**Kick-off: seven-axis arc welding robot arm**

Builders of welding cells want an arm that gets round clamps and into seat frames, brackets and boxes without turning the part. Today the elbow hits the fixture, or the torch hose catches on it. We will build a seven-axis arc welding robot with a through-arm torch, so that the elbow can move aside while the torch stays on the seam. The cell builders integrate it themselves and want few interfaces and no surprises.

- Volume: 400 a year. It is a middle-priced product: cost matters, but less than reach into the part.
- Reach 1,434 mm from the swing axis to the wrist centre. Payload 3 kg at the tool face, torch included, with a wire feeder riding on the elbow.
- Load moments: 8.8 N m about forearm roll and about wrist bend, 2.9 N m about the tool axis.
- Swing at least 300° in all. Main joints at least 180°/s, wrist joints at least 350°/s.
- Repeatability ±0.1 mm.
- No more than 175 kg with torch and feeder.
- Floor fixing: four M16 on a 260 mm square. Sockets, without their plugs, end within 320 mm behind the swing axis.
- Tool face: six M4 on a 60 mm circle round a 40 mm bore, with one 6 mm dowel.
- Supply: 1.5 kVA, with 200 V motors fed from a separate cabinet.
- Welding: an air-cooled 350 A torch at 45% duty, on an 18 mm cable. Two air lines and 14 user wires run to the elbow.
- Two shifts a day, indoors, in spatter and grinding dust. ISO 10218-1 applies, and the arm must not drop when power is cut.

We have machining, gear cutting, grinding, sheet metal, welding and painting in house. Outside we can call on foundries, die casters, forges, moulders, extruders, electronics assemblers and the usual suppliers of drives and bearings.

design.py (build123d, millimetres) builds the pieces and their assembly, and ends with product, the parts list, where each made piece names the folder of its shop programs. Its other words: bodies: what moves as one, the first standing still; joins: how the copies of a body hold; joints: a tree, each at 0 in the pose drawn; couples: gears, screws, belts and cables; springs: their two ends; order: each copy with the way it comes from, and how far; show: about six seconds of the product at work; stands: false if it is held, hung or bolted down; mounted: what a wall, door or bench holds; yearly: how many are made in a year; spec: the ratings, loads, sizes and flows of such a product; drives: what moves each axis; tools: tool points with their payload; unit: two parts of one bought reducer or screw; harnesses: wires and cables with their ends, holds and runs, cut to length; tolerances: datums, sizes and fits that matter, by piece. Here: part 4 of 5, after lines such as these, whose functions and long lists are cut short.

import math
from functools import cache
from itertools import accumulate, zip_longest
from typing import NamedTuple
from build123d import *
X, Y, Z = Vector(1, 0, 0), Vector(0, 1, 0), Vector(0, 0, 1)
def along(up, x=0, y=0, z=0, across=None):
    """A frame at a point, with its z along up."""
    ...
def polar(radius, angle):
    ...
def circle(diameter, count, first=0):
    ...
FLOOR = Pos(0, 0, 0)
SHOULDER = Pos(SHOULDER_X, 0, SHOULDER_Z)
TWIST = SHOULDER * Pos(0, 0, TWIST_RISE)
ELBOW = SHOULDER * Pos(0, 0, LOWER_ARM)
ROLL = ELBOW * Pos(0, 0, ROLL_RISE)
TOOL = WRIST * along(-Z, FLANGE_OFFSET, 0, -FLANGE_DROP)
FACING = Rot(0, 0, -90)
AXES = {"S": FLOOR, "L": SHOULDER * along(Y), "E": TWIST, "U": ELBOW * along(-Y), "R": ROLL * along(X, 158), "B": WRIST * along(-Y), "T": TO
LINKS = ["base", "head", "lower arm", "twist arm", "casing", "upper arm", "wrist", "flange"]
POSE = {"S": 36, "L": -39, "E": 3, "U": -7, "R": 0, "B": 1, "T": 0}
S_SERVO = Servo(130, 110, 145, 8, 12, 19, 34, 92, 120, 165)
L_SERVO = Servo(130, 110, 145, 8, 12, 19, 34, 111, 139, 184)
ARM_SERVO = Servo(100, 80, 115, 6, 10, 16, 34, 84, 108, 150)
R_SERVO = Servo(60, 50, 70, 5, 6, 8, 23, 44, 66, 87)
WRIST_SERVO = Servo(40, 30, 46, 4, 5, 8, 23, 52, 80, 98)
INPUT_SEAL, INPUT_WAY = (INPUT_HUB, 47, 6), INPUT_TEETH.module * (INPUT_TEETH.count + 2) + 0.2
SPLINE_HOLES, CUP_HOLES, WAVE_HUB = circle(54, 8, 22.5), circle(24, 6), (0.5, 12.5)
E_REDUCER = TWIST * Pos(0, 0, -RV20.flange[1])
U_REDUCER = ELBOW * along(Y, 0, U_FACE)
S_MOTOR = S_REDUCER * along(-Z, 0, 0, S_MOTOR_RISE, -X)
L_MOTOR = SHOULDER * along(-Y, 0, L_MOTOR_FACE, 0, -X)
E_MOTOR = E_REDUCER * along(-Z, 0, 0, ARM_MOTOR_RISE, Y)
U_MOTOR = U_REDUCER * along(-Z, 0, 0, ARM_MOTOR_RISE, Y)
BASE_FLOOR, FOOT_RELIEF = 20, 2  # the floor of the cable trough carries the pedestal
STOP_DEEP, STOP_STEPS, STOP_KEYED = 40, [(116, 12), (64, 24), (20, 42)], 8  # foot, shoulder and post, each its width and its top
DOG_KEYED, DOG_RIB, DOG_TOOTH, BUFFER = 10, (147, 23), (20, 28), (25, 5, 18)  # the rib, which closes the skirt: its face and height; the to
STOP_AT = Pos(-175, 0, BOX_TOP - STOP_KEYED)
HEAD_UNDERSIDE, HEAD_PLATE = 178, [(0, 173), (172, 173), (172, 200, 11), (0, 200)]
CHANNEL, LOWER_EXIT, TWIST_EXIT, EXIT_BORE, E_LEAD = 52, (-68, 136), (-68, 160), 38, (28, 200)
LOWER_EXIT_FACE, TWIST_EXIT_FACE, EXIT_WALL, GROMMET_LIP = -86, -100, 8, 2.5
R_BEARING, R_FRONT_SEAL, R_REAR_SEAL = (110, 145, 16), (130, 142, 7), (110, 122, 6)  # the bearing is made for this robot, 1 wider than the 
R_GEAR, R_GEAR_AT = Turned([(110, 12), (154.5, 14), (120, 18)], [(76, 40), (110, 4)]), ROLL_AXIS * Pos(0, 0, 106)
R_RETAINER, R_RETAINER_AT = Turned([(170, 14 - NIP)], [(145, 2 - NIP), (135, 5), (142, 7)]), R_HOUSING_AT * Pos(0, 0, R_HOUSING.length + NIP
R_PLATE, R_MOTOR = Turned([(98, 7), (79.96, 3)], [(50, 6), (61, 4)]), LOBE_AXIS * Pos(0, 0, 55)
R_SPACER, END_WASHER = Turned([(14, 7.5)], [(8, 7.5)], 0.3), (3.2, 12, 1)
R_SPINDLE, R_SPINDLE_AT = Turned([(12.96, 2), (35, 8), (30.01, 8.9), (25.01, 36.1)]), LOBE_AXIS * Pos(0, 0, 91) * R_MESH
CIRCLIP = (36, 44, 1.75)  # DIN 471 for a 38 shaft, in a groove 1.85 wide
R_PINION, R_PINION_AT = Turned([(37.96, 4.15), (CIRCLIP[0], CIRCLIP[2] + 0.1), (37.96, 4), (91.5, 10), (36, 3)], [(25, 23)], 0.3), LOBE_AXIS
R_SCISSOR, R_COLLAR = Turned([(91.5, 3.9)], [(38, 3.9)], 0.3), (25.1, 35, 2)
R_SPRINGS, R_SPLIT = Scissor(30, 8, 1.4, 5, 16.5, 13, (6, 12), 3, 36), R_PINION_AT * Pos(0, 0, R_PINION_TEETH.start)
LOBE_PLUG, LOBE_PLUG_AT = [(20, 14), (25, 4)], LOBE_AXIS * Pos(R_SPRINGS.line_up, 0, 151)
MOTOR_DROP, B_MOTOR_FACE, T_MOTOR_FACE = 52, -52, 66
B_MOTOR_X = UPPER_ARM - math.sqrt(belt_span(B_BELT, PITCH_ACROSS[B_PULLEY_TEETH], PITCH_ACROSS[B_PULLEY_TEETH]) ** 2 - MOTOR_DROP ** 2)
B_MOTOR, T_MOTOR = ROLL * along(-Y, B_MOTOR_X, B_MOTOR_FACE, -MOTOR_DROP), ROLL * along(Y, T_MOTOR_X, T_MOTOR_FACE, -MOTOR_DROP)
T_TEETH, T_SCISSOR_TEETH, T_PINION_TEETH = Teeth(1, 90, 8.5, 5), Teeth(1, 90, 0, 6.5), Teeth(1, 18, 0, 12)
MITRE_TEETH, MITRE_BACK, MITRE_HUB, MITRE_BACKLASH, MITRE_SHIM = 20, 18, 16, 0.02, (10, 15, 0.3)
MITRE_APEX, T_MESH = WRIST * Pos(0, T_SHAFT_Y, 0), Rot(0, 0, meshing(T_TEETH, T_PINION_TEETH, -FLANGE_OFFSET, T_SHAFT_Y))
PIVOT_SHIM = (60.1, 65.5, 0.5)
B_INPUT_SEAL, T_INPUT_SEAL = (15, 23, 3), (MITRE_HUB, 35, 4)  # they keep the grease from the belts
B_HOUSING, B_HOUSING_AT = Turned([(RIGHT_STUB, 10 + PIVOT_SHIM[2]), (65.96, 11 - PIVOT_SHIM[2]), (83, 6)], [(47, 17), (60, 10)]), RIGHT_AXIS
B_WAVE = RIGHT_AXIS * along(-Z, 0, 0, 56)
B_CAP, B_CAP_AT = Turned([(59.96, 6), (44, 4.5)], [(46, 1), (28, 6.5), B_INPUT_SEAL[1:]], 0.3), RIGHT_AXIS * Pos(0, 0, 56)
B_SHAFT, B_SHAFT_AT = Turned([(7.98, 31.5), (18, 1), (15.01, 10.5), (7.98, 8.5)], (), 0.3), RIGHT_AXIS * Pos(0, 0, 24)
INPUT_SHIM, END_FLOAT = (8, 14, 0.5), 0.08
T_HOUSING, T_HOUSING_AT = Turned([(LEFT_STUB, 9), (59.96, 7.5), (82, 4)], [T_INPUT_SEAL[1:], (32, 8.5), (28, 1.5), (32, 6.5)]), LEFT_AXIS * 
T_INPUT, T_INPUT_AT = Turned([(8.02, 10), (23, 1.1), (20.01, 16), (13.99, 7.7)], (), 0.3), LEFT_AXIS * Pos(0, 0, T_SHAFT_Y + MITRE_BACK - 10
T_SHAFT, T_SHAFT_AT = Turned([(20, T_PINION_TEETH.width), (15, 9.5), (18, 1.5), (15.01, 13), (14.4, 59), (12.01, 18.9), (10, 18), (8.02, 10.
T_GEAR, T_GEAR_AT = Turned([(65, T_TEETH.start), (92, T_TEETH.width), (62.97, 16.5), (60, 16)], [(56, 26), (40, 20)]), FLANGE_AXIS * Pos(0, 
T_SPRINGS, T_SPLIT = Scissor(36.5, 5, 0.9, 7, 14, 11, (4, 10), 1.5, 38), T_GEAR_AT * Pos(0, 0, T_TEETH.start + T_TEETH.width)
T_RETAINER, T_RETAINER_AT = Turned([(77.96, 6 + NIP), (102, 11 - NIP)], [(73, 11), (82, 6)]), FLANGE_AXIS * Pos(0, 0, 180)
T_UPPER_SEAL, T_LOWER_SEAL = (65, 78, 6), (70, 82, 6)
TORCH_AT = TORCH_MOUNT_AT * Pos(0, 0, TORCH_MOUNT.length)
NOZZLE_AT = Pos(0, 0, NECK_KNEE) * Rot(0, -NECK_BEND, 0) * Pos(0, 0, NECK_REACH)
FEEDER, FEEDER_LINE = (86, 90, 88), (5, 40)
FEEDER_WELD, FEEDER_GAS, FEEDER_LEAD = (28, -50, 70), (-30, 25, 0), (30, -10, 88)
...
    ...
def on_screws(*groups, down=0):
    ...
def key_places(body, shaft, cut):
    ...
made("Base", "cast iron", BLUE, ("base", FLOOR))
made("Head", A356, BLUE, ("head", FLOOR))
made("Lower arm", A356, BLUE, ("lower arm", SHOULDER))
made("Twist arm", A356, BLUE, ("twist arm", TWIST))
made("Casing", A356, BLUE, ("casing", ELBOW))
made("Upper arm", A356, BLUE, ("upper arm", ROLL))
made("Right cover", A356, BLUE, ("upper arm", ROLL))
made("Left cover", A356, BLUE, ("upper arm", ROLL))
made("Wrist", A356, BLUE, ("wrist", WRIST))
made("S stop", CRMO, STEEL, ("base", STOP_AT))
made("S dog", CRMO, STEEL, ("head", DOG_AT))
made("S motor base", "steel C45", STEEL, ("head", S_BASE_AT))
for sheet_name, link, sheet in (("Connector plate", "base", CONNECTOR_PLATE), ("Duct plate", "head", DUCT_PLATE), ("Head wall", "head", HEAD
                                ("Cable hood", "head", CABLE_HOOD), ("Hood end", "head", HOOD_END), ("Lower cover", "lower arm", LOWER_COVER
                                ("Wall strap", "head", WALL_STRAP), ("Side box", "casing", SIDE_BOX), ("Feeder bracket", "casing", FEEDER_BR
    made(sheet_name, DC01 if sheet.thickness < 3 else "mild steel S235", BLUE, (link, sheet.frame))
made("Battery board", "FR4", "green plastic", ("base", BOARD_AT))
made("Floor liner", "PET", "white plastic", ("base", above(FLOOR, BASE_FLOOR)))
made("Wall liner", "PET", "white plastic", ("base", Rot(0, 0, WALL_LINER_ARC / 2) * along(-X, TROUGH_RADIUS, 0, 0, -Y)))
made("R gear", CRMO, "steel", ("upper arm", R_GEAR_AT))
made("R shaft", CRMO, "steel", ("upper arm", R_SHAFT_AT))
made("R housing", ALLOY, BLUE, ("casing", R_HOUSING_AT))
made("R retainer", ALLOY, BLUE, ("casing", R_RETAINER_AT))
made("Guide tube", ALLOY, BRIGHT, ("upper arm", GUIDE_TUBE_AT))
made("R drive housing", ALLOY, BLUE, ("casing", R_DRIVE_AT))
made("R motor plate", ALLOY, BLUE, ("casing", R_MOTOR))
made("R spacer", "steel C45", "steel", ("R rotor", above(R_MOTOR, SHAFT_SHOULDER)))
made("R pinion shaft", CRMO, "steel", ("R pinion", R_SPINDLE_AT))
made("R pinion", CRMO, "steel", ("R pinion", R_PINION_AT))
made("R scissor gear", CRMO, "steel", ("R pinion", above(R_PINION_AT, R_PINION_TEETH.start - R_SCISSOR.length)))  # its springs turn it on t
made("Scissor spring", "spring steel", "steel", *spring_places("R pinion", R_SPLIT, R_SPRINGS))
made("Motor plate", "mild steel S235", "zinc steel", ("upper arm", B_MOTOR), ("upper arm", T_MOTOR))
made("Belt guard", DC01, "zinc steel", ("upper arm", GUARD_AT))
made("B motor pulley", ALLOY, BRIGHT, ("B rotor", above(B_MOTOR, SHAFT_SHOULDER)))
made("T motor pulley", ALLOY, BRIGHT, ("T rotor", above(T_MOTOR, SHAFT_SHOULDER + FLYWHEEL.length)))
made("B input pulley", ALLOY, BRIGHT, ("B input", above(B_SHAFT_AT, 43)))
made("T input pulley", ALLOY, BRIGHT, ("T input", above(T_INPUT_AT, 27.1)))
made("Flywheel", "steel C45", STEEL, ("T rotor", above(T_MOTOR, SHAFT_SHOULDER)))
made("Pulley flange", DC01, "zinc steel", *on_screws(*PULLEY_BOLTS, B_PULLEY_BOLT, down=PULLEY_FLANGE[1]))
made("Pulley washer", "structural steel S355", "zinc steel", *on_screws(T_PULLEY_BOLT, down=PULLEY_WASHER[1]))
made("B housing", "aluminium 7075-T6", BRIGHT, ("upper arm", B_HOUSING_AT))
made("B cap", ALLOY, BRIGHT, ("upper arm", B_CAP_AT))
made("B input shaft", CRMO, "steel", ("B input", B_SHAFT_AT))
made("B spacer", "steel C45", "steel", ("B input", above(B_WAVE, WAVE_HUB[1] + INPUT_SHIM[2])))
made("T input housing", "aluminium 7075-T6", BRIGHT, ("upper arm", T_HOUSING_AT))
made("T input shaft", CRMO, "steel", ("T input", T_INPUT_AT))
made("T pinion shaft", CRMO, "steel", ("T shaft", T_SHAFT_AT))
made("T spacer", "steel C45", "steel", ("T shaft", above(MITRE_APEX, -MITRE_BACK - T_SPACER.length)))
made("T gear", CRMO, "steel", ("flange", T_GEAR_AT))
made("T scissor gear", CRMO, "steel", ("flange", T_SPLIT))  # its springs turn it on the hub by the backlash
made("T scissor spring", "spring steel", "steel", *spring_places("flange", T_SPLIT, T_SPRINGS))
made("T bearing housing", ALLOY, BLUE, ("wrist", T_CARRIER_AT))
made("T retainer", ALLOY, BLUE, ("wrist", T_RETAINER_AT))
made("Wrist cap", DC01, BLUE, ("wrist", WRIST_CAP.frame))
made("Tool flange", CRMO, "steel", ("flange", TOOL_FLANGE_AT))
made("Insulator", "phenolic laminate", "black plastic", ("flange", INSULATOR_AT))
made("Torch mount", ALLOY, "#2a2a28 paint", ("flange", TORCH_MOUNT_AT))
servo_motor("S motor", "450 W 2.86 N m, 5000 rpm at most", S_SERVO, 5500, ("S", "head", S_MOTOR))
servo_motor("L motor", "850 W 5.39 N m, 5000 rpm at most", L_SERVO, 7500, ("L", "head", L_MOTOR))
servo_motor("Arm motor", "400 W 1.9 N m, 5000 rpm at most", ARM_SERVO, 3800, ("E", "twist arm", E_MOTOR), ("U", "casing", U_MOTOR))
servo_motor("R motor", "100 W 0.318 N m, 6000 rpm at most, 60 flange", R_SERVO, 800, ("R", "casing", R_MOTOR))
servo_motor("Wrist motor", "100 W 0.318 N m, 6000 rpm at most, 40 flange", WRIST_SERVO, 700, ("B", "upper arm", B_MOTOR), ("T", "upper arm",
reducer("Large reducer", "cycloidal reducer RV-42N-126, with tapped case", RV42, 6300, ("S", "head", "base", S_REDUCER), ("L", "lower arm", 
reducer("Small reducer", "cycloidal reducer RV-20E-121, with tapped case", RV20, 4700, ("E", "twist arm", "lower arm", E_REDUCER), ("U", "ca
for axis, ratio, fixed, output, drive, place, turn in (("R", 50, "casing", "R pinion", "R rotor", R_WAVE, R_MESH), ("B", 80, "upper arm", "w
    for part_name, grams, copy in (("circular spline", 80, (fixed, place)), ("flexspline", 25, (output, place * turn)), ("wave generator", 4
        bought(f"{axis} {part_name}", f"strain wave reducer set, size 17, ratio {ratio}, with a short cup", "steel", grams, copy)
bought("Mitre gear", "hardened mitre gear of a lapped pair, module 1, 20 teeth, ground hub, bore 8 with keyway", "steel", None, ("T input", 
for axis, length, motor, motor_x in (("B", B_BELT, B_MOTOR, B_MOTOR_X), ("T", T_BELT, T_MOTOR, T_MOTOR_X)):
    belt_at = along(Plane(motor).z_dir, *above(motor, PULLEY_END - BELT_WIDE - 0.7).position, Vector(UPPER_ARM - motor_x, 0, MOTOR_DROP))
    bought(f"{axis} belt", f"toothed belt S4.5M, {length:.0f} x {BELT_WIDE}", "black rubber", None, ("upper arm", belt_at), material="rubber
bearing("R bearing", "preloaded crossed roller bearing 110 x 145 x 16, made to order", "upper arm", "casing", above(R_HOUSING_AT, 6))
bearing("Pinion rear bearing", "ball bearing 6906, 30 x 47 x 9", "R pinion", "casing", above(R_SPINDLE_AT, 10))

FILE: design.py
bearing("Pinion front bearing", "ball bearing 6905, 25 x 42 x 9", "R pinion", "casing", above(R_SPINDLE_AT, R_SPINDLE.length - 9))
bearing("Right pivot bearing", "sealed ball bearing 6812, 60 x 78 x 10", "upper arm", "wrist", B_HOUSING_AT)
bearing("Left pivot bearing", "sealed ball bearing 6811, 55 x 72 x 9", "upper arm", "wrist", T_HOUSING_AT)

bearing("B input bearing", "BEARING 6902", "B input", "upper arm", above(B_SHAFT_AT, 32.5))
bearing("B tip bearing", "BEARING 688", "B input", "wrist", B_SHAFT_AT)
bearing("T input bearing", "BEARING 6804", "T input", "upper arm", above(T_INPUT_AT, 11.1), above(T_INPUT_AT, 20.1))
bearing("Lower needle bearing", "needle bearing NA4902, 15 x 28 x 13", "T shaft", "wrist", above(T_SHAFT_AT, 23))
bearing("Upper needle bearing", "needle bearing NA4901, 12 x 24 x 13", "T shaft", "wrist", above(T_SHAFT_AT, 95))
bearing("T shaft bearing", "BEARING 6901", "T shaft", "wrist", above(T_SHAFT_AT, 108))
bearing("T output bearing", "paired angular contact ball bearing 7812, 60 x 78 x 10", "flange", "wrist", above(T_GEAR_AT, 30), above(T_GEAR_AT, 40))
# Each seal stands with its open side, +z, toward its grease.
oil_seal("Input seal", INPUT_SEAL, ("head", below(S_BASE_AT, 27)), ("head", above(L_MOTOR, 26)), ("twist arm", below(E_REDUCER, 73)), ("casing", below(U_REDUCER, 73)))
oil_seal("R front seal", R_FRONT_SEAL, ("casing", below(R_RETAINER_AT, R_RETAINER.length)))
oil_seal("R rear seal", R_REAR_SEAL, ("casing", above(R_GEAR_AT, 1)))
oil_seal("T upper seal", T_UPPER_SEAL, ("wrist", above(T_GEAR_AT, 1)))
oil_seal("T lower seal", T_LOWER_SEAL, ("wrist", below(T_RETAINER_AT, T_RETAINER.length)))
oil_seal("B input seal", B_INPUT_SEAL, ("upper arm", below(B_CAP_AT, B_CAP.length)))
oil_seal("T input seal", T_INPUT_SEAL, ("upper arm", below(T_HOUSING_AT, T_INPUT_SEAL[2])))
bought("Pivot shim", "shim ring {} x {} x {}, from a set in steps of 0.02".format(*PIVOT_SHIM), "steel", None, ("upper arm", above(B_HOUSING_AT, 10)))
bought("Input shim", "shim ring {} x {} x {}, from a set in steps of 0.05".format(*INPUT_SHIM), "steel", None, ("B input", above(B_WAVE, WAVE_HUB[1])))
bought("Mitre shim", "shim ring {} x {} x {}, from a set in steps of 0.02".format(*MITRE_SHIM), "steel", None, *((body, above(place, MITRE_BACK - MITRE_SHIM[2])) for body, place in COPIES["Mitre gear"]))
bought("Preload spring", "wave washer 28.5 x 31.8 for a 6804 bearing", "steel", None, ("upper arm", above(T_HOUSING_AT, 14)))
bought("Retaining ring", f"retaining ring DIN 471, 38 x {CIRCLIP[2]}", STEEL, None, ("R pinion", above(R_PINION_AT, 4.25)))
bought("Support washer", "support washer DIN 988 S 25 x 35 x 2", "steel", None, *(("R pinion", above(R_PINION_AT, z)) for z in (-R_COLLAR[2], R_PINION.length)))
for pin_name, body, springs, half in (("Scissor pin", "R pinion", R_SPRINGS, above(R_SPLIT, -R_SCISSOR.length)), ("T scissor pin", "flange", T_SPRINGS, above(T_SPLIT, -T_TEETH.width))):
    bought(pin_name, "ISO2338 {}x{}".format(*springs.pin), "steel", None, *((body, half * Pos(*spot)) for spot in springs.pins))
bought("End washer", "large washer {} x {} x {}".format(*END_WASHER), "zinc steel", None, *on_screws(R_WAVE_BOLT, down=END_WASHER[2]))
bought("Tool dowel", "ISO2338 6x12", "steel", None, ("flange", TOOL * Pos(*TOOL_DOWEL, -6)))
DOWELLED = {}
for dowel_name, dowel_size, dowel_sunk, sold_as in (("Dowel", 6, DIAMOND_SHANK, f"hardened diamond locating pin, shank 6 p6 x {DIAMOND_SHANK}, head {6 - DIAMOND_PLAY} x {DIAMOND_HEAD}"),
                                                    ("Small dowel", SMALL_DOWEL[0], SMALL_DOWEL[1] / 2, "ISO2338 {}x{}".format(*SMALL_DOWEL))):
    pinned = {joint: (dowel.link, above(dowel.frame, -dowel_sunk)) for joint, dowel in DOWELS.items() if dowel.size == dowel_size}
    bought(dowel_name, sold_as, "steel", None, *pinned.values())
    DOWELLED |= {joint: f"{dowel_name}-{k + 1}" for k, joint in enumerate(pinned)}
bought("Key 2x8", "parallel key DIN 6885 A 2 x 2 x 8", "steel", None, key_places("B input", B_SHAFT_AT, B_SHAFT_CUTS[1]),
       key_places("T input", T_INPUT_AT, T_INPUT_CUTS[1]), key_places("T shaft", T_SHAFT_AT, T_SHAFT_CUTS[0]))
bought("Key 2x6", "parallel key DIN 6885 A 2 x 2 x 6", "steel", None, key_places("B input", B_SHAFT_AT, B_SHAFT_CUTS[2]))
bought("Key 5x6", "parallel key DIN 6885 B 5 x 5, cut to 6", "steel", None, ("T input", above(T_INPUT_AT, T_INPUT.length)))
bought("Key 6x18", "parallel key DIN 6885 A 6 x 6 x 18", "steel", None, key_places("R pinion", R_SPINDLE_AT, R_SPINDLE_CUTS[1]))
bought("Washer", "ISO7089 M4", "zinc steel", None, *on_screws(*PLATE_BOLTS, down=WASHER))
bought("Anchor bolt", "socket head anchor bolt for the foundation, 16 mm", STEEL, None, *on_screws(ANCHORS))

bought("S buffer", "polyurethane buffer pad {} x {} x {}, 95 Shore A".format(*BUFFER), "black rubber", None,
       *(("base", STOP_AT * Pos(STOP_DEEP / 2, way * (STOP_STEPS[-1][0] + BUFFER[1]) / 2, STOP_STEPS[-1][1])) for way in (1, -1)), material="TPU")
bought("Tie saddle", "screw-mount cable tie saddle, M4", "white plastic", None, *SADDLES.values(), material="PA6")
CLIPS = [(group.link, group.frame * Pos(*group.points[0], -CLIP_THICK) * Rot(0, 0, turn)) for group, turn in zip(CLIP_BOLTS, (215, 90, 180, 0, -90, 90))]
bought("Cable clip", f"P-clip for a {WELD_CABLE} mm cable", "zinc steel", None, *CLIPS)
GROMMETS = [("lower arm", SHOULDER * along(Y, LOWER_EXIT[0], LOWER_EXIT_FACE, LOWER_EXIT[1])), ("twist arm", TWIST * along(Y, TWIST_EXIT[0], TWIST_EXIT_FACE, TWIST_EXIT[1]))]
bought("Grommet", f"split cable grommet {SLEEVE} x {EXIT_BORE}", "black rubber", None, *GROMMETS, material="rubber NBR")
for trim_name in ("Wide edge trim", "Narrow edge trim"):
    bought(trim_name, f"rubber edge channel for {LID_THICK} mm sheet", "black rubber", None, ("head", HEAD_LID.frame), material="rubber CR")
bought("Grease pipe", f"grease nipple extension M6, {GREASE_PIPE} long, with plug", "zinc steel", None, ("head", GREASE_PIPE_AT), threads=threads(6, [(0, 0)], 0, -8, True))
bought("Grease nipple", "hose nipple M10 for an 8 mm hose", "brass", None, *on_screws(S_OUTLET), material="brass", threads=threads(S_OUTLET.size, [(0, 0)], 0, -S_OUTLET.length, True))
bought("Lobe plug", "screw plug DIN 908, M20 x 1.5", STEEL, None, ("casing", LOBE_PLUG_AT), threads=threads(LOBE_PLUG[0][0], [(0, 0)], 0, -LOBE_PLUG[0][1], True))
bought("Encoder inlet", "heavy-duty connector 10 B, 24 pins, bulkhead housing with lever", "grey paint", 190, ("base", PANEL_FACE * Pos(*INLETS[0]) * Rot(0, 0, 180)))
bought("Power inlet", "heavy-duty connector 10 B, 42 pins 10 A, bulkhead housing with lever", "grey paint", 210, ("base", PANEL_FACE * Pos(*INLETS[1])))
SOCKETS = [("base", PANEL_FACE * Pos(*USER_INLET)), ("casing", USER_OUTLET)]
UNIONS = [*(("base", PANEL_FACE * Pos(*spot)) for spot in AIR_INLETS), *(("casing", USER_OUTLET * Pos(x, 0, 0)) for x in AIR_OUTLETS)]
bought("User socket", "circular socket, 14 pins, M20 x 1.5 body, with cap", "dark grey paint", 45, *SOCKETS, threads=threads(20, [(0, 0)], 0, -15, True))
bought("Hose union", "bulkhead hose union Rc 3/8, M14 x 1.5 body", "brass", None, *UNIONS, material="brass", threads=threads(14, [(0, 0)], 0, -15, True))
bought("Grease union", "bulkhead hose union M10, M14 x 1.5 body", "brass", None, ("base", PANEL_FACE * Pos(*GREASE_OUTLET)), material="brass", threads=threads(14, [(0, 0)], 0, -15, True) + threads(10, [(0, 0)], 15, 4))
bought("Grease plug", "screw plug M10 with collar", STEEL, None, ("base", PANEL_FACE * Pos(*GREASE_OUTLET, 15)), threads=threads(10, [(0, 0)], 0, -GREASE_PLUG[0][1], True))
bought("Weld terminal", "insulated welding terminal 350 A, M20 x 1.5 body", "black plastic", 160, ("base", PANEL_FACE * Pos(*WELD_INLET)), threads=threads(20, [(0, 0)], 0, -11, True))
bought("Lock nut M20", "lock nut M20 x 1.5", "zinc steel", None, *(("base", PANEL * Pos(*spot)) for spot in (USER_INLET, WELD_INLET)), threads=threads(20, [(0, 0)], 0, -4))
bought("Lock nut M14", "lock nut M14 x 1.5", "zinc steel", None, *(("base", PANEL * Pos(*spot)) for spot in (*AIR_INLETS, GREASE_OUTLET)), threads=threads(14, [(0, 0)], 0, -4))
bought("Battery", "lithium battery pack 3.6 V, not rechargeable, in a holder with brass inserts, with lead", "white plastic", 60, ("base", BATTERY_AT), material="ABS",
       threads=threads(BATTERY_BOLTS.size, BATTERY_BOLTS.points, 0, BATTERY_FOOT))
bought("Board spacer", "STANDOFF M3x8", "zinc steel", None, *on_screws(BOARD_BOLTS, down=BOARD_THICK + STANDOFF))
bought("Lid post", f"hexagon spacer M5 x {LID_HIGH - POST_FOOT}, male and female", "zinc steel", None, *(("head", Pos(*spot, POST_FOOT)) for spot in LID_POSTS),
       threads=threads(5, [(0, 0)], 0, -8, True) + threads(5, [(0, 0)], LID_HIGH - POST_FOOT, LID_HIGH - POST_FOOT - 11))
bought("Wire feeder", "four-roll wire feeder 24 V 60 W with gas valve", BLACK, 2800, ("casing", FEEDER_AT), threads=threads(6, flipped(FEEDER_BOLTS.points), 0, 11))
bought("Feeder plug", "angled circular plug, 14 pins", "black plastic", 35, ("casing", above(USER_OUTLET, 22) * Rot(0, 0, -65)), material="PA6")
TORCH = "air-cooled through-arm MIG torch 350 A with shock sensor and rotary joint"
bought("Torch body", TORCH, "black plastic", 800, ("flange", TORCH_AT))
bought("Torch swivel", TORCH, "brass", None, ("wrist", above(TORCH_AT, -50)), material="brass")
bought("Torch ring", TORCH, "chrome", 60, ("flange", TORCH_AT))
bought("Torch neck", TORCH, "#3a3e50 paint", 280, ("flange", TORCH_AT), material="copper")
bought("Torch nozzle", TORCH, "nickel", 100, ("flange", TORCH_AT * NOZZLE_AT), material="copper")

SCREW_KINDS, SCREWED = {"ISO4762": "Screw", BUTTON: "Button screw", FLUSH: "Set screw"}, {}
for group in BOLTS:
    screw_name = f"{'Washer screw' if group.washer else SCREW_KINDS[group.standard]} M{group.size}x{group.length}"
    if screw_name not in PIECES and group.washer:
        bought(screw_name, f"socket head screw M{group.size} x {group.length} with captive hardened washer", STEEL, None, threads=threads(group.size, [(0, 0)], -group.washer, -group.length, male=True))
    elif screw_name not in PIECES:
        bought(screw_name, f"{group.standard} M{group.size}x{group.length}", STEEL, None)
    SCREWED[id(group)] = [f"{screw_name}-{len(COPIES[screw_name]) + k + 1}" for k in range(len(group.points))]
    COPIES[screw_name] += on_screws(group, down=-group.washer)

# The shafts that turn inside the links: the link against which each one's turn is counted, and its axis.
# The T input runs in bearings of the upper arm, on the B axis, but is counted against the wrist, whose mitre gear it drives
SHAFTS = {"S rotor": ("head", S_MOTOR), "L rotor": ("head", L_MOTOR), "E rotor": ("twist arm", E_MOTOR), "U rotor": ("casing", U_MOTOR), "R rotor": ("casing", R_MOTOR),
          "R pinion": ("casing", R_PINION_AT), "B rotor": ("upper arm", B_MOTOR), "B input": ("upper arm", B_CAP_AT), "T rotor": ("upper arm", T_MOTOR),
          "T input": ("wrist", T_HOUSING_AT), "T shaft": ("wrist", above(MITRE_APEX, -50))}
POSED = {"base": FACING}
for (axis, frame), parent, link in zip(AXES.items(), LINKS, LINKS[1:]):
    POSED[link] = POSED[parent] * frame * Rot(0, 0, POSE[axis]) * frame.inverse()
POSED |= {shaft: POSED[link] for shaft, (link, _) in SHAFTS.items()}


def placed(name, piece):
    return [POSED[body] * place * piece for body, place in COPIES[name]]


def spot_of(link, frame, x=0, y=0, z=0):
    return [round(v, 3) for v in (POSED[link] * frame * Pos(x, y, z)).position]


def way_of(link, frame, way=Z):
    return [round(v, 6) for v in ((POSED[link] * frame * Pos(*way)).position - (POSED[link] * frame).position).normalized()]

# ---------------------------------------------------------------- Wiring
# The controller stands in a cabinet of its own, with the seven amplifiers, the brake relays and the stop circuit, which cuts the servo power and lets the brakes fall.
# 200 V three-phase from the amplifiers, by the power inlet and the main harness to each motor: S 3.8 A, L 7.1 A, E and U 2.8 A, R, B and T 0.9 A, three times that at the peak.
# Earth: each motor has its own core, which earths its link; the base and the lower arm, which carry no motor, have a lug each.
# 24 V from the brake relays, by the same way: S and L 0.5 A, E and U 0.4 A, R, B and T 0.3 A.
# 5 V 0.6 A and a data pair for each axis, by the encoder inlet, the battery board (fuse 1.5 A) and a screened cable to each encoder; 3.6 V from the battery keeps the counts.
# Each screen has its own contact, FG, at both ends. The board joins them to the inlet, and by its four spacers to the earthed connector plate.
# 24 V 2.5 A for the wire feeder, its gas valve, its encoder and the shock sensor, from the welding source by the 14 user wires. The eight for signals are pairs under a screen, which ends on the sockets' shells.
# Welding current, 350 A at 45% duty, by the weld terminal, four leads in one sleeve to the feeder, and on to the torch.
MOTOR_LEADS = {"S": ("S motor", 1, S_SERVO, "AWG18", 3.8, 0.5), "L": ("L motor", 1, L_SERVO, "AWG16", 7.1, 0.5), "E": ("Arm motor", 1, ARM_SERVO, "AWG20", 2.8, 0.4),
               "U": ("Arm motor", 2, ARM_SERVO, "AWG20", 2.8, 0.4), "R": ("R motor", 1, R_SERVO, "AWG22", 0.9, 0.3), "B": ("Wrist motor", 1, WRIST_SERVO, "AWG22", 0.9, 0.3),
               "T": ("Wrist motor", 2, WRIST_SERVO, "AWG22", 0.9, 0.3)}
USER_WIRES = [*((net, "0.2", 0.2) for net in ("FEED_5V", "FEED_0V", "FEED_A", "FEED_B", "SHOCK_1", "SHOCK_2", "SENSE_1", "SENSE_2")), ("VALVE_1", "0.75", 0.3), ("VALVE_2", "0.75", 0.3),
              *((net, "1.25", 1.3) for net in ("FEED_P1", "FEED_P2", "FEED_N1", "FEED_N2"))]
PAIR_COLOURS = ["red", "black", "orange", "grey", "blue", "white", "screen"]
WRIST_AXES = "BT"


def encoder_nets(axis):
    return ["PG5V", "0V", "BAT", "0V", f"{axis}_DATA_P", f"{axis}_DATA_N", "FG"]


def copy_of(name):
    piece, _, number = name.rpartition("-")
    return COPIES[piece][int(number) - 1]


def end(copy, by, at, out, **more):
    """An end of a harness, at a point of a copy. Ways are given in the copy's own frame."""
    link, frame = copy_of(copy)
    return {"on": copy, "by": by, "at": spot_of(link, frame, *at), **{word: way_of(link, frame, value) if isinstance(value, Vector) else value for word, value in {"out": out, **more}.items()}}


def motor_ends(axis, power, encoder, *exits):
    """The two plugs on a motor; those with an exit are angled."""
    name, number, servo = MOTOR_LEADS[axis][:3]
    parts = ("encoder" if servo is WRIST_SERVO else "brake", "encoder")
    return {f"{axis} {kind}": end(f"{name} {part}-{number}", plug, socket.position, Plane(socket).z_dir, fitted_in_place=True, keyed="by the length of its branch",
                                  after=f"@{axis} motor", **({"exit": way} if way else {}))
            for kind, part, plug, socket, way in zip_longest(("power", "encoder"), parts, (power, encoder), servo_sockets(servo), exits)}


def via(link, frame, *points):
    return [spot_of(link, frame, *point) for point in points]


def hold(link, frame, at, way, **kind):
    return {**(kind or {"body": link}), "at": spot_of(link, frame, *at), "along": way_of(link, frame, Vector(way))}


# The loops across S are laid and tied in the open base, and tied under the head while it hangs above. The rest, drawn up through the head's slot, is tied link by link.
# The ends for the connector plate hang out of the base's mouth, and are made with the plate held clear: their slack lets it come 80 off.
OPEN_BASE, HANGING_HEAD = (SCREWED[id(SADDLE_BOLTS[saddle])][0] for saddle in ("weld base", "weld skirt"))
TIED_AFTER = {"base": OPEN_BASE, "weld base": OPEN_BASE, "skirt": HANGING_HEAD, "weld skirt": HANGING_HEAD, "roll": "@upper arm", "hose": "@feeder"}


def tie(saddle, bundle):
    link, frame = SADDLES[saddle]
    return hold(link, frame, (0, 0, SADDLE_HIGH + bundle / 2), X, tie=f"Tie saddle-{list(SADDLES).index(saddle) + 1}", after=TIED_AFTER.get(saddle, f"@{link}"))


def weld_leads(start, finish):
    return [["WELD", f"{start}.{k + 1}", f"{finish}.{k + 1}", "16 mm2 silicone flex black", 59] for k in range(4)]


def hose(line, across):
    return {"kind": f"black PU hose {across}x{across - 2}", "d": across, "from": f"{line} in", "to": f"{line} out"}


def weld_end(copy, by, at, out, **more):
    link, frame = copy_of(copy)
    return end(copy, by, at, out, pins={str(k + 1): spot_of(link, frame * along(out, *at), *spot) for k, spot in enumerate(circle(11, 4, 45))}, **more)


def earth_lug(screws, out):
    return end(SCREWED[id(screws)][0], f"ring M{screws.size}", (0, 0, -LUG), out, row=Z)


def wrist_plugs(way, other):
    """One half of the two plug pairs in the side box, at which the wrist motors' cable parts from the main harness."""
    return {f"wrist {kind}": {"by": plug, "body": "casing", "at": spot_of("casing", ELBOW, x, -126, 180), "out": way_of("casing", ELBOW, way), "row": way_of("casing", ELBOW, Y), "mates": f"{other}.wrist {kind}", "after": "@upper arm"}
            for kind, plug, x in (("power", "Mini-Fit 2x6", 121), ("encoder", "Micro-Fit 2x7", 137))}


def motor_wires(axis, start, first, finish, second):
    """A motor's six wires, which begin after these pins of their two plugs."""
    *_, size, amps, brake = MOTOR_LEADS[axis]
    return [[f"{axis}_{net}", f"{start}.{first + pin + 1}", f"{finish}.{second + pin + 1}", f"{size + ' 600 V' if pin < 4 else 'AWG24'} flex {colour}", load]
            for pin, (net, colour, load) in enumerate((("U", "red", amps), ("V", "white", amps), ("W", "blue", amps), ("PE", "green-yellow", 0), ("BRAKE_P", "brown", brake), ("BRAKE_N", "black", brake)))]


def encoder_cable(axis, start, first, finish, second):
    return {"kind": "3x2x0.14 screened robot cable", "d": 4 if axis in WRIST_AXES else 5, "from": start, "to": finish,
            "cores": [[net, str(first + k + 1), str(second + k + 1), colour, 0.08] for k, (net, colour) in enumerate(zip(encoder_nets(axis), PAIR_COLOURS))]}


def far_end(axis, kind, pins):
    """The plug at which the main harness hands an axis on, and the pins before its own."""
    return (f"wrist {kind}", pins * WRIST_AXES.index(axis)) if axis in WRIST_AXES else (f"{axis} {kind}", 0)


def covered(cover, *stations):
    return {"via": list(stations), "cover": cover}


def rolling_loop(hand, bundle):
    """The way of a bundle across S: along the floor of the trough, up in a U, and back under the head."""
    low, high = BASE_FLOOR + bundle / 2 + 3, HEAD_UNDERSIDE - bundle / 2 - 3
    bend, top = LOOP_BEND + hand * POSE["S"] / 2, LOOP_TIES + hand * POSE["S"]
    stations = ((109, (LOOP_TIES + bend) / 2, 0), (113, bend, 0), (117, bend - 22, 0.15), (119, bend - 31, 0.5), (121, bend - 22, 0.85), (122, bend, 1), (122, (2 * bend + top) / 3, 1), (122, (bend + 2 * top) / 3, 1))
    return via("base", FLOOR, *((*polar(radius, hand * angle), low + share * (high - low)) for radius, angle, share in stations))


ENCODER_HEADERS = {axis: f"J{k + 2}" for k, axis in enumerate(AXES)}
INLET_NETS = [*(net for axis in AXES for net in encoder_nets(axis)[4:6]), *["0V"] * 4, "+5V", "+5V", "FG"]
GUARD, UNION_TAIL = "spiral", (0, 0, -15)
MAIN_ENDS = {"power": end("Power inlet-1", "heavy-duty 42", (0, 0, -10), -Z, drawn="Power inlet-1", amps=10, fitted_in_place=True),
             **{f"{axis} header": {"board": "Battery board-1", "ref": header, "keyed": "axis letter on a sleeve", "fitted_in_place": True} for axis, header in ENCODER_HEADERS.items()},
             **{name: end(socket, "M23 14", UNION_TAIL, -Z, drawn=socket, fitted_in_place=True) for name, socket in (("user in", "User socket-1"), ("user out", "User socket-2"))},
             **{name: end(f"Hose union-{k}", "fitting", UNION_TAIL, -Z) for k, name in ((1, "air A in"), (2, "air B in"), (4, "air A out"), (5, "air B out"))}, "arm earth": earth_lug(ARM_EARTH, Y),
             **motor_ends("S", "M17 6", "M12 8", Z), **motor_ends("L", "M17 6", "M12 8", Y, Y), **motor_ends("E", "M17 6", "M12 8", Y, Y), **motor_ends("U", "M17 6", "M12 8", Y, Y),
             **motor_ends("R", "M17 6", "M12 8", -Y, -Y), **wrist_plugs(-Z, "Wrist")}
MAIN_HOLDS = {**{name: tie(name, bundle) for name, bundle in (("base", 29), ("skirt", 29), ("box", SLEEVE), ("duct", SLEEVE), ("shoulder", SLEEVE), ("elbow", SLEEVE), ("side box", SLEEVE), ("L lead", 10), ("motors", 12))},
              **{f"grommet {k + 1}": hold(*place, (0, 0, -3), Z, by=f"Grommet-{k + 1}") for k, place in enumerate(GROMMETS)},
              "headers": hold("base", FLOOR, (-142, -74, 98), (1, 0.15, 0)), "inlets": hold("base", FLOOR, (-106, -2, 72), (0, 1, -0.7)),
              "S fork": hold("head", FLOOR, (-124, 6, 258), (0, -0.2, 1)), "L fork": hold("head", FLOOR, (72, 163, 362), (0.2, 0, 1)),
              "E branch": hold("twist arm", TWIST, (-42, -148, 184), (0.7, -0.25, 0.7)), "E fork": hold("twist arm", TWIST, (62, -15, 160), (0.2, 1, -0.2)),
              "outlets": hold("casing", ELBOW, (112, -154, 150), Z), "U fork": hold("casing", ELBOW, (16, 44, 70), (0.2, 1, 0))}
MAIN_RUNS = [
    # From the connector plate, with a bow of slack, and in a loop that rolls on the left of the S reducer, into the head
    *([f"{axis} header", long, "headers"] for axis, long in zip(AXES, (92, 90, 92, 100, 92, 90, 92))), ["headers", 106, *via("base", FLOOR, (-108, -54, 96)), "inlets"],
    *([name, long, *via("base", FLOOR, *bow), "inlets"] for name, long, *bow in (("power", 180, (-190, 58, 76), (-160, 14, 88), (-128, -22, 90)), ("user in", 175, (-196, 2, 105), (-170, -32, 106), (-128, -40, 102)),
                                                                                ("air A in", 170, (-192, 12, 72), (-170, -22, 76), (-130, -36, 80)), ("air B in", 170, (-194, -20, 70), (-164, -54, 70), (-120, -46, 78)))),
    ["inlets", 86, "base"], ["base", 596, *rolling_loop(1, 29), "skirt"],
    covered("ties", "skirt", 216, *via("head", FLOOR, (-113, 42, 164), (-125, 8, 192), (-138, -26, 214), (-127, -62, 217)), "box"),
    covered("ties", "box", 205, *via("head", FLOOR, (-75, -142, 224), (-25, -148, 230), (15, -146, 256)), "duct"),
    covered("sleeve", "skirt", 148, *via("head", FLOOR, (-112, 52, 164), (-126, 26, 200)), "S fork"), covered("sleeve", "S fork", 48, "S power"), covered("sleeve", "S fork", 115, "S encoder"),
    covered("conduit 11", "skirt", 442, *via("head", FLOOR, (-108, 54, 163), (-118, 34, 195), (-125, 55, 245), (-127, 85, 285), (-124, 150, 294), (-90, 185, 318), (-30, 170, 338)), "L lead"),
    covered("sleeve", "L lead", 55, "L fork"), covered("sleeve", "L fork", 90, "L power"), covered("sleeve", "L fork", 90, "L encoder"),
    # Past the L axis, in a bow round the E drive, and past the U axis
    covered(GUARD, "duct", 302, *via("head", FLOOR, (100, -146, 370), (124, -142, 450)), "shoulder"),
    ["shoulder", 60, *via("lower arm", SHOULDER, (8, -134, 120), (18, -122, 126)), "arm earth"],
    ["shoulder", 140, *via("lower arm", SHOULDER, (-6, -138, 125), (-35, -138, 146), (-62, -118, 140)), "grommet 1"],
    covered(GUARD, "grommet 1", 600, *via("twist arm", TWIST, (-80, 0, -104), (-90, 90, -62), (-92, 130, 30), (-88, 85, 128), (-76, 0, 164)), "grommet 2"),
    ["grommet 2", 64, "E branch"], ["E branch", 98, "elbow"], covered("sleeve", "E branch", 205, *via("twist arm", TWIST, (0, -148, 204), (E_LEAD[0], -112, E_LEAD[1]), (48, -60, 180)), "E fork"),
    covered("sleeve", "E fork", 130, "E power"), covered("sleeve", "E fork", 115, "E encoder"),
    covered(GUARD, "elbow", 330, *via("casing", ELBOW, (-14, -198, -54), (2, -238, 16), (45, -205, 64)), "side box"), ["side box", 56, "outlets"],
    ["outlets", 98, "user out"], ["outlets", 103, "air A out"], ["outlets", 103, "air B out"], ["side box", 85, "wrist power"], ["side box", 95, "wrist encoder"],
    covered("sleeve", "outlets", 215, *via("casing", ELBOW, (84, -160, 186), (48, -156, 160), (46, -122, 120)), "motors"), covered("sleeve", "motors", 142, *via("casing", ELBOW, (35, -20, 98)), "U fork"),
    *(covered("sleeve", "U fork", long, *via("casing", ELBOW, (44, y, 44), (72, y, -10), (60, y, low)), f"U {kind}") for kind, long, y, low in (("power", 245, 74, -80), ("encoder", 260, 108, -60))),
    covered("sleeve", "U fork", 180, *via("casing", ELBOW, (10, 135, 70), (2, 162, 96)), "R power"), covered("sleeve", "U fork", 190, *via("casing", ELBOW, (-6, 130, 70), (-18, 160, 96)), "R encoder")]
WELD_ENDS = {"weld in": weld_end("Weld terminal-1", "weld", (0, 0, -11), -Z), "weld out": weld_end("Wire feeder-1", "screw", FEEDER_WELD, -Y, after="@feeder"),
             "gas in": end("Hose union-3", "fitting", UNION_TAIL, -Z), "gas out": end("Wire feeder-1", "fitting", FEEDER_GAS, -Z, after="@feeder")}
WELD_HOLDS = {**{name: tie(name, bundle) for name, bundle in (("weld base", WELD_CABLE), ("weld skirt", WELD_CABLE), ("hose", 7))},
              **{f"clip {k + 1}": hold(*place, (0, CLIP_REACH, WELD_CABLE / 2 + CLIP_THICK), X, by=f"Cable clip-{k + 1}", after=f"Cable clip-{k + 1}") for k, place in enumerate(CLIPS)},
              "gas fork": hold("base", FLOOR, (-103, -16, 46), (0.1, -1, -0.1)), "gas branch": hold("lower arm", SHOULDER, (-52, -179, 160), -X)}
WELD_RUNS = [
    # From the connector plate, with a bow of slack, and in a loop of its own on the right of the S reducer, into the head
    covered("ties", "weld in", 205, *via("base", FLOOR, (-194, -56, 42), (-178, -16, 38), (-156, 16, 34), (-122, 14, 40)), "gas fork"),
    ["gas in", 195, *via("base", FLOOR, (-198, 0, 36), (-182, 36, 30), (-150, 52, 27), (-122, 30, 30)), "gas fork"], ["gas fork", 57, "weld base"],
    ["weld base", 606, *rolling_loop(-1, WELD_CABLE), "weld skirt"],
    covered("sleeve", "weld skirt", 396, *via("head", FLOOR, (-108, -52, 165), (-114, -30, 200), (-112, -56, 240), (-110, -105, 248), (-104, -146, 268), (-60, -184, 286)), "clip 1"),
    # From there it lies outside, over the covers; the gas hose leaves it at the shoulder
    covered("sleeve", "clip 1", 335, *via("head", FLOOR, (85, -194, 348), (125, -188, 440)), "clip 2"), covered("sleeve", "clip 2", 87, "gas branch"),
    covered("sleeve", "gas branch", 122, *via("lower arm", SHOULDER, (-104, -162, 160)), "clip 3"),
    covered("sleeve", "clip 3", 680, *via("twist arm", TWIST, (-124, 0, -84), (-128, 100, -48), (-128, 145, 45), (-126, 95, 145), (-122, 0, 180)), "clip 4"),
    covered("sleeve", "clip 4", 208, *via("twist arm", TWIST, (-104, -177, 176), (-55, -194, 192), (-22, -194, 222)), "clip 5"),
    covered("sleeve", "clip 5", 420, *via("casing", ELBOW, (-34, -236, -50), (-14, -258, 30), (34, -190, 76), (54, -115, 100)), "clip 6"),
    covered("sleeve", "clip 6", 101, "weld out"),
    covered("sleeve", "gas branch", 840, *via("twist arm", TWIST, (-123, -175, -3), (-178, -175, 103), (-171, -210, 208)),
            *via("casing", ELBOW, (-84, -195, 0), (-62, -130, 80)), "hose"), covered("sleeve", "hose", 90, "gas out")]
WRIST_HOLDS = {"roll": tie("roll", 10), "tube": hold("upper arm", ROLL, (200, 0, -27), X, tie="Guide tube-1", after="Guide tube-1"),
               "B motor": hold("upper arm", ROLL, (B_MOTOR_X - 22, 18, 8 - MOTOR_DROP), Y, tie="Wrist motor brake-1")}
WRIST_RUNS = [
    # From the side box, round the guide tube, to the wrist motors
    *([f"wrist {kind}", long, *via("casing", ELBOW, (x, -138, 224), (94, -132, 208)), "roll"] for kind, long, x in (("power", 115, 110), ("encoder", 175, 120))),
    covered("braid", "roll", 240, *via("casing", ROLL, (90, -50, -2), (110, -29, -8), (150, -16, -24)), "tube"),
    *(["tube", long, *via("upper arm", ROLL, (222, -18, -40), (232, -54, z), (252, -72, z)), f"T {kind}"] for kind, long, z in (("power", 142, -60), ("encoder", 147, -46))),
    # The B branch goes under the T motor and is tied to its own; from there to the plugs it lies under the belt guard
    covered("sleeve", "tube", 165, *via("upper arm", ROLL, (224, -4, -42), (244, -14, -76), (274, -22, -82), (300, -16, -68)), "B motor"),
    *(covered("sleeve", "B motor", long, *via("upper arm", ROLL, *bow), f"B {kind}") for kind, long, *bow in (("power", 82, (309, 58, -40), (320, 73, -42)), ("encoder", 96, (299, 56, -50), (316, 75, -56))))]
MAIN_WIRES = [*(wire for k, axis in enumerate(AXES) for wire in motor_wires(axis, "power", 6 * k, *far_end(axis, "power", 6))),
              *([net, f"user in.{k + 1}", f"user out.{k + 1}", f"{size} mm2 flex grey", amps] for k, (net, size, amps) in enumerate(USER_WIRES) if size != "0.2"),
              ["E_PE", "power.16", "arm earth.1", "AWG20 600 V flex green-yellow", 0]]
MAIN_CABLES = [*(encoder_cable(axis, f"{axis} header", 0, *far_end(axis, "encoder", 7)) for axis in AXES),
               {"kind": "4x2x0.2 screened robot cable", "d": 5, "from": "user in", "to": "user out",
                "cores": [[net, str(k + 1), str(k + 1), colour, amps] for k, ((net, _, amps), colour) in enumerate(zip(USER_WIRES, [*PAIR_COLOURS[:6], "brown", "violet"]))]},
               hose("air A", 8), hose("air B", 8)]
HARNESSES = [{"name": "Main", "after": OPEN_BASE, "ends": MAIN_ENDS, "holds": MAIN_HOLDS, "runs": MAIN_RUNS, "wires": MAIN_WIRES, "cables": MAIN_CABLES},
             {"name": "Weld", "after": OPEN_BASE, "ends": WELD_ENDS, "holds": WELD_HOLDS, "runs": WELD_RUNS, "wires": weld_leads("weld in", "weld out"), "cables": [hose("gas", 6)]},
             {"name": "Grease", "after": OPEN_BASE, "ends": {"grease in": end("Grease nipple-1", "fitting", (0, 0, GREASE_TAIL), Z), "grease out": end("Grease union-1", "fitting", UNION_TAIL, -Z)},
              "runs": [["grease in", 255, *via("base", FLOOR, (-112, 56, 110), (-146, 82, 106), (-172, 104, 84), (-182, 96, 50), (-184, 58, 42), (-198, 26, 40)), "grease out"]], "cables": [hose("grease", 8)]},
             {"name": "Wrist", "after": "@B motor", "holds": WRIST_HOLDS, "runs": WRIST_RUNS,
              "ends": {**wrist_plugs(Z, "Main"), **motor_ends("B", "Mini-Fit 2x3", "Micro-Fit 2x4"), **motor_ends("T", "Mini-Fit 2x3", "Micro-Fit 2x4")},
              "wires": [wire for axis in WRIST_AXES for wire in motor_wires(axis, *far_end(axis, "power", 6), f"{axis} power", 0)],
              "cables": [encoder_cable(axis, *far_end(axis, "encoder", 7), f"{axis} encoder", 0) for axis in WRIST_AXES]},
             {"name": "Encoder inlet", "after": "Battery board-1",
              "ends": {"inlet": end("Encoder inlet-1", "heavy-duty 24", (0, 0, -10), -Z, drawn="Encoder inlet-1", amps=10), "board": {"board": "Battery board-1", "ref": "J1"}},
              "runs": [["inlet", 240, *via("base", FLOOR, (-180, 85, 96), (-190, 20, 106), (-184, -40, 116)), "board"]],
              "cables": [{"kind": "10x2x0.14 screened cable", "d": 7, "from": "inlet", "to": "board",
                          "cores": [[net, str(k + 1), str(k + 1), {"0V": "black", "+5V": "red", "FG": "screen"}.get(net, PAIR_COLOURS[4 + k % 2]), 0.3 if net[-1] == "V" else 0.02] for k, net in enumerate(INLET_NETS)]}]},
             {"name": "Earth", "after": OPEN_BASE, "ends": {"inlet": end("Power inlet-1", "ferrule", (0, -30, -10), -Z), "base": earth_lug(BASE_EARTH, -X)},
              "runs": [["inlet", 250, *via("base", FLOOR, (-206, 50, 28), (-204, -10, 24), (-190, -66, 24), (-158, -62, 24), (-150, -30, 25)), "base"]], "wires": [["PE", "inlet.1", "base.1", "2.5 mm2 flex green-yellow", 0]]},
             {"name": "Battery", "after": "Battery-1",
              "ends": {"cell": end("Battery-1", "lead", (0, 0, BATTERY_LONG), Z), "board": {"board": "Battery board-1", "ref": "J9", "keyed": "either battery header will do"}},
              "runs": [covered("twisted", "cell", 90, "board")], "wires": [["CELL1", "cell.1", "board.1", "AWG26 red", 0.001], ["0V", "cell.2", "board.2", "AWG26 black", 0.001]]},
             {"name": "Feeder", "ends": {"plug": end("Feeder plug-1", "M23 14", (-20, 0, 7), -X, on="User socket-2", drawn="Feeder plug-1"), "feeder": end("Wire feeder-1", "lead", FEEDER_LEAD, Z)},
              "runs": [["plug", 175, *via("casing", ELBOW, (62, -100, 292), (46, -48, 290)), "feeder"]], "cables": [{"kind": "14-core control cable", "d": 7, "from": "plug", "to": "feeder", "amps": 2.5}]},
             # The torch's own cable: a liner for the wire and a gas tube inside a copper braid, with the shock sensor's two cores. It is a wear part, with a power pin clamped at each end.
             {"name": "Torch", "after": "Wire feeder-1", "ends": {"feeder": end("Wire feeder-1", "screw", (FEEDER[0] / 2 + 6, *FEEDER_LINE), X), "torch": end("Torch swivel-1", "screw", (0, 0, 0), -Z)},
              "runs": [["feeder", 818, *via("upper arm", ROLL, (240, 0, 0), (420, 0, 14), (560, 0, 8), (650, 0, -50), (670, 0, -130)), "torch"]],
              "cables": [{"kind": "ready-made torsion robot cable for a 350 A MIG torch, with power pins", "d": 18, "from": "feeder", "to": "torch"}]}]


# ---------------------------------------------------------------- Order of assembly
def put(names, way=Z, travel=60):
    """Copies that come in together, from a way given in the first one's own frame."""
    names = [names] if isinstance(names, str) else names
    return {"put": names, "from": way_of(*copy_of(names[0]), way), "travel": travel}


def screw(*groups, travel=0):
    return [put(SCREWED[id(group)], Z, max(travel, group.length + 6)) for group in groups]


def bench(name, first, steps, way=Z, travel=120):
    """What is built aside on its first copies, and then put in as one."""
    step = put(first, way, travel)
    return [{"group": name, "steps": [{"put": step["put"]}, *steps]}, {**step, "put": [f"@{name}"]}]


def every(name):
    return [f"{name}-{k + 1}" for k in range(len(COPIES[name]))]


def rings(name, number=1):
    return [f"{name} {part} ring-{number}" for part in ("inner", "outer")]


def motor(name, number=1):
    return [f"{name} {part}-{number}" for part in ("stator", "rotor", "brake", "encoder")]


def cycloidal(name, number):
    return [f"{name} {part}-{number}" for part in ("case", "carrier")]


def saddles(*names):
    return [step for name in names for step in (put(f"Tie saddle-{list(SADDLES).index(name) + 1}", Z, 20), *screw(SADDLE_BOLTS[name]))]


def dowels(*joints):
    return [put(DOWELLED[joint], Z, 20) for joint in joints]


def main_motor(axis, name, number, gear, screws, travel=0):
    return [*bench(f"{axis} motor", motor(name, number), [put(gear), *screw(INPUT_BOLTS[axis])], -Z, travel + 90), *screw(screws, travel=travel)]


def wrist_motor(axis, number, pulley):
    """The belt is drawn tight by the motor plate in its slots, before the plate is screwed down."""
    steps = [put(f"Motor plate-{number}"), *screw(WRIST_MOTOR_BOLTS[number - 1]), *pulley]
    return [*bench(f"{axis} motor", motor("Wrist motor", number), steps, Z, 130), put(f"{axis} belt-1"), put(every("Washer")[2 * number - 2:2 * number], Z, 20), *screw(PLATE_BOLTS[number - 1])]


S_DRIVE_STEPS = bench("S drive", cycloidal("Large reducer", 1), [put("Large reducer O-ring-1"), *bench("S motor base", "S motor base-1", [put("Input seal-1"), *dowels("S case", "S motor base")]), *screw(S_CASE_BOLTS)], -Z)
TRIMS = ["Wide edge trim-1", "Narrow edge trim-1"]

PANEL_STEPS = [put(every("Board spacer"), -Z, 20), put(["Encoder inlet-1", "Power inlet-1", "User socket-1", "Weld terminal-1", "Grease union-1", *every("Hose union")[:3]]), put("Grease plug-1"), *screw(INLET_BOLTS),
               put(every("Lock nut M20") + every("Lock nut M14"), -Z, 30), put("Battery board-1"), *screw(BOARD_BOLTS), put("Battery-1"), *screw(BATTERY_BOLTS)]
ROLL_STEPS = [put(rings("R bearing")), *bench("R retainer", "R retainer-1", [put("R front seal-1", -Z)]), *screw(R_RETAINER_BOLTS), put("R shaft-1"), put("R gear-1", -Z), *screw(R_GEAR_BOLTS), *dowels("upper arm")]
# Each split gear is put together with its springs slack and wound up until the teeth line up; the line-up pin is put in, and the stop pin pressed in.
# The gear then slides into mesh with its full backlash, and the line-up pin, which is a tool, is drawn: at R through the plug hole of the lobe, at T before the bearing housing goes on.
PINION_STEPS = [{**put("R pinion-1", -Z), "put": every("Scissor spring")}, *bench("scissor gear", "R scissor gear-1", [put(every("Scissor pin")[:-1])], -Z), put("Retaining ring-1", -Z), put("Scissor pin-5", -Z)]
T_GEAR_STEPS = [put(every("T scissor pin")[:-1], -Z), *bench("T scissor gear", "T scissor gear-1", [{**put("T scissor gear-1", -Z), "put": every("T scissor spring")}]), put("T scissor pin-5", -Z), *dowels("tool flange")]
R_DRIVE_STEPS = [put(rings("Pinion rear bearing")), put("R pinion shaft-1", -Z, 90), put("Support washer-1"), put("Key 6x18-1", X), *bench("R pinion", "R pinion-1", PINION_STEPS), put("Support washer-2"),
                 put(rings("Pinion front bearing")), put(["R circular spline-1", "R flexspline-1"], -Z), *screw(R_CUP_BOLTS, R_SPLINE_BOLTS), put("R motor plate-1", -Z), *screw(R_PLATE_BOLTS)]
OUTPUT_STEPS = [put(rings("T output bearing", 1)), put(rings("T output bearing", 2))]
WRIST_STEPS = [put("T upper seal-1"), put(rings("Lower needle bearing"), -Z), *bench("T pinion shaft", "T pinion shaft-1", [put("Key 2x8-3", X)], -Z, 160), put(rings("Upper needle bearing"), Z, 110),
               put(rings("T shaft bearing"), Z, 100), put("T spacer-1", Z, 90), put("Mitre shim-2", -Z, 70), put("Mitre gear-2", -Z, 70), put("Wrist cap-1"), *screw(WRIST_CAP_BOLTS, T_INLET, T_OUTLET, NECK_BOLT),
               *bench("T gear", "T gear-1", T_GEAR_STEPS), *bench("T output", "T bearing housing-1", OUTPUT_STEPS, -Z), *screw(T_CARRIER_BOLTS, travel=50), *bench("T retainer", "T retainer-1", [put("T lower seal-1", -Z)]), *screw(T_RETAINER_BOLTS),
               put("Tool flange-1"), *screw(FLANGE_BOLTS), put(rings("B tip bearing")), put(rings("Right pivot bearing")), put(rings("Left pivot bearing"))]
# The first bearing of the T input is pressed on the bare shaft. The second follows in the housing, while the shaft's collar stands on the anvil.
T_INPUT_STEPS = [*bench("T input shaft", "T input shaft-1", [put(rings("T input bearing", 1))], -Z, 60), put("Preload spring-1"), put(rings("T input bearing", 2)), put("Mitre shim-1", -Z), put("Key 2x8-2", X, 8),
                 put("T input seal-1"), put("Mitre gear-1", -Z), put("Key 5x6-1", X)]
UPPER_ARM_STEPS = [put("Guide tube-1", -Z, 80), *bench("wrist", "Wrist-1", WRIST_STEPS, X, 140), *bench("B housing", "B housing-1", [put("Pivot shim-1", -Z)]), *screw(B_HOUSING_BOLTS), *bench("T input", "T input housing-1", T_INPUT_STEPS),
                   *screw(T_HOUSING_BOLTS), put(["B circular spline-1", "B flexspline-1"], -Z), *screw(B_CUP_BOLTS),
                   *bench("B input", "B input shaft-1", [put(["Key 2x8-1", "Key 2x6-1"], X), put("B wave generator-1"), put("Input shim-1"), put("B spacer-1"), put(rings("B input bearing"))]), *bench("B cap", "B cap-1", [put("B input seal-1", -Z)]), *screw(B_CAP_BOLTS, B_PLUGS),
                   put("B input pulley-1"), put("T input pulley-1"),
                   *wrist_motor("B", 1, [put("B motor pulley-1")]), put("Belt guard-1"), *screw(GUARD_BOLTS), *wrist_motor("T", 2, [put("Flywheel-1"), put("T motor pulley-1")]),
                   *map(put, every("Pulley flange")), put("Pulley washer-1"), *screw(*PULLEY_BOLTS, B_PULLEY_BOLT, T_PULLEY_BOLT)]
ORDER = [{"put": ["Base-1"]}, *bench("S stop", "S stop-1", [put("S buffer-1", Y), put("S buffer-2", -Y)]), *dowels("S carrier"), *screw(STOP_BOLTS, BASE_EARTH),
         put("Floor liner-1", Z, 160), put("Wall liner-1", Y, 160), put("Grease nipple-1", Z, 15), *saddles("base", "weld base"),
         *bench("head", "Head-1", [*S_DRIVE_STEPS, put("S dog-1"), *screw(S_BASE_BOLTS, DOG_BOLTS, BOSS_BOLT), *dowels("L carrier"), put("Grease pipe-1", Z, GREASE_PIPE + 15), *saddles("skirt", "weld skirt", "box", "duct", "L lead"), put("Input seal-2", -Z), put(every("Lid post"))]),
         *screw(S_CARRIER_BOLTS), *({"put": [name], "path": [[0, 0, ANCHORS.length], spot_of("base", FLOOR, 0, y)]} for name, (_, y) in zip(every("Anchor bolt"), ANCHORS.points)),
         *main_motor("S", "S motor", 1, "Large reducer input gear-1", S_MOTOR_BOLTS, 220),
         put(cycloidal("Large reducer", 2)), *screw(L_CARRIER_BOLTS), put("Large reducer O-ring-2"),
         *bench("lower arm", "Lower arm-1", [*dowels("L case", "E carrier"), put(cycloidal("Small reducer", 1)), *screw(E_CARRIER_BOLTS, E_PLUGS, L_INLET, L_OUTLET, ARM_EARTH), put("Small reducer O-ring-1"), put("Grommet-1"), *saddles("shoulder")], -Y, 200),
         *screw(L_CASE_BOLTS), *main_motor("L", "L motor", 1, "Large reducer input gear-2", L_MOTOR_BOLTS),
         *bench("twist arm", "Twist arm-1", [put("Input seal-3"), *dowels("E case", "U carrier"), put("Grommet-2"), *saddles("elbow"), *screw(U_INLET, U_OUTLET)]), *screw(E_CASE_BOLTS),
         *main_motor("E", "Arm motor", 1, "Small reducer input gear-1", E_MOTOR_BOLTS), put(cycloidal("Small reducer", 2)), *screw(U_CARRIER_BOLTS), put("Small reducer O-ring-2"),
         *bench("casing", "Casing-1", [put("Input seal-4"), *dowels("U case"), put("R rear seal-1"), *screw(R_INLET, R_OUTLET), *saddles("side box", "roll", "motors"), put(["User socket-2", *every("Hose union")[3:]])], Y, 200),
         *screw(U_CASE_BOLTS), *main_motor("U", "Arm motor", 2, "Small reducer input gear-2", U_MOTOR_BOLTS),
         *bench("roll bearing", "R housing-1", ROLL_STEPS), *screw(R_HOUSING_BOLTS), *bench("roll drive", "R drive housing-1", R_DRIVE_STEPS, -Z), *screw(R_DRIVE_BOLTS), put("Lobe plug-1", Z, 25),
         *bench("R motor", motor("R motor"), [put("R spacer-1"), put("R wave generator-1"), put("End washer-1"), *screw(R_WAVE_BOLT)], -Z), *screw(R_MOTOR_BOLTS), *bench("upper arm", "Upper arm-1", UPPER_ARM_STEPS, X), *screw(ARM_BOLTS),
         *bench("connector plate", "Connector plate-1", PANEL_STEPS), *screw(PANEL_BOLTS), put("Right cover-1", -Y), *screw(RIGHT_COVER_BOLTS), put("Left cover-1", Y), *screw(LEFT_COVER_BOLTS),
         put("Back cover-1", Z, 15), *screw(BACK_COVER_BOLTS), put("Side box-1", -Z, 80), *screw(SIDE_COVER_BOLTS),
         *bench("feeder", "Feeder bracket-1", [*saddles("hose"), put("Wire feeder-1"), *screw(FEEDER_BOLTS)], -X), *screw(BRACKET_BOLTS), put("Feeder plug-1"), put("Duct plate-1"), *screw(DUCT_BOLTS),
         *bench("head cover", "Head lid-1", [put("Head wall-1", Y), put("Cable hood-1", X), put("Hood end-1", Y), put(TRIMS, X), put("Wall strap-1"), *screw(STRAP_BOLTS)], -X), *screw(LID_BOLTS, LID_SPARES),
         put("Lower cover-1", -Z, 90), *screw(*LOWER_COVER_BOLTS, LOWER_SPARES), put("Twist cover-1", -Z, 90), *screw(*TWIST_COVER_BOLTS, TWIST_SPARES),
         *(put(clip, Z, 30) for clip in every("Cable clip")), *screw(*CLIP_BOLTS),
         put("Tool dowel-1"), put("Insulator-1"), *screw(TOOL_BOLTS), *bench("torch mount", "Torch mount-1", dowels("torch mount")), *screw(MOUNT_BOLTS), put(["Torch body-1", "Torch swivel-1", "Torch ring-1", "Torch neck-1", "Torch nozzle-1"]), *screw(*TORCH_BOLTS)]

# The rings that are pressed, each with its shaft or seat. Where only one ring of a bearing is listed, the other slides, and those of the R and T output bearings are clamped.
INNER_SEATS = {"Pinion rear bearing": "R pinion shaft", "Pinion front bearing": "R pinion shaft", "B input bearing": "B input shaft", "T input bearing": "T input shaft",
               **dict.fromkeys(("Lower needle bearing", "Upper needle bearing", "T shaft bearing"), "T pinion shaft")}
OUTER_SEATS = {"Pinion rear bearing": "R drive housing", **dict.fromkeys(("Right pivot bearing", "Left pivot bearing", "B tip bearing", "Lower needle bearing", "Upper needle bearing", "T shaft bearing"), "Wrist")}
PRESSED = [*((copy, f"{seat}-1") for part, seats in (("inner", INNER_SEATS), ("outer", OUTER_SEATS)) for name, seat in seats.items() for copy in every(f"{name} {part} ring")),
           *zip(every("Input seal"), ("S motor base-1", "Head-1", "Twist arm-1", "Casing-1")), ("R front seal-1", "R retainer-1"), ("R rear seal-1", "Casing-1"), ("T upper seal-1", "Wrist-1"),
           ("T lower seal-1", "T retainer-1"), ("Mitre gear-1", "T input shaft-1"), ("Mitre gear-2", "T pinion shaft-1"), ("R pinion-1", "R pinion shaft-1"),
           ("Tool dowel-1", "Tool flange-1"), ("Grommet-1", "Lower arm-1"), ("Grommet-2", "Twist arm-1"),
           *((DOWELLED[joint], f"{dowel.host}-1") for joint, dowel in DOWELS.items()), ("B input seal-1", "B cap-1"), ("T input seal-1", "T input housing-1"),
           ("Feeder plug-1", "User socket-2"),  # it is pushed in and held by its coupling nut
           *((pin, "T gear-1") for pin in every("T scissor pin")), *((pin, "R scissor gear-1") for pin in every("Scissor pin")), *((spacer, "Connector plate-1") for spacer in every("Board spacer"))]

# Drives: the motor, then N m without end and at the peak, and degrees a second, all at the joint. Each is the lesser of motor x ratio x efficiency and what the reducer bears:
# S 2.86 x 126 x 0.8; L the RV-42N's 412, of the motor's 5.39 x 125 x 0.8 = 539; E and U the RV-20E's 167;
# R 0.318 x 50 x 101 / 59 x 0.7; B 0.318 x 80 x 0.68; T 0.318 x 20 x 0.85.
# At full stretch with the payload L bears 526 N m: the motor holds this without end, but work out there shortens the reducer's life.
DRIVES = {"S": (motor("S motor"), 285, 850, 220), "L": (motor("L motor"), 412, 1029, 200), "E": (motor("Arm motor", 1), 167, 412, 220), "U": (motor("Arm motor", 2), 167, 412, 220),
          "R": (motor("R motor"), 19, 55, 410), "B": (motor("Wrist motor", 1), 17, 43, 410), "T": (motor("Wrist motor", 2), 5.4, 16, 610)}


if __name__ == "__main__":
    assembly = Compound(children=[
        *placed("Base", make_base()),  # Base
        *placed("Head", make_head()),  # Head
        *placed("Lower arm", make_lower_arm()),  # Lower arm
        *placed("Twist arm", make_twist_arm()),  # Twist arm
        *placed("Casing", make_casing()),  # Casing
        *placed("Upper arm", make_upper_arm()),  # Upper arm
        *placed("Right cover", make_right_cover()),  # Right cover
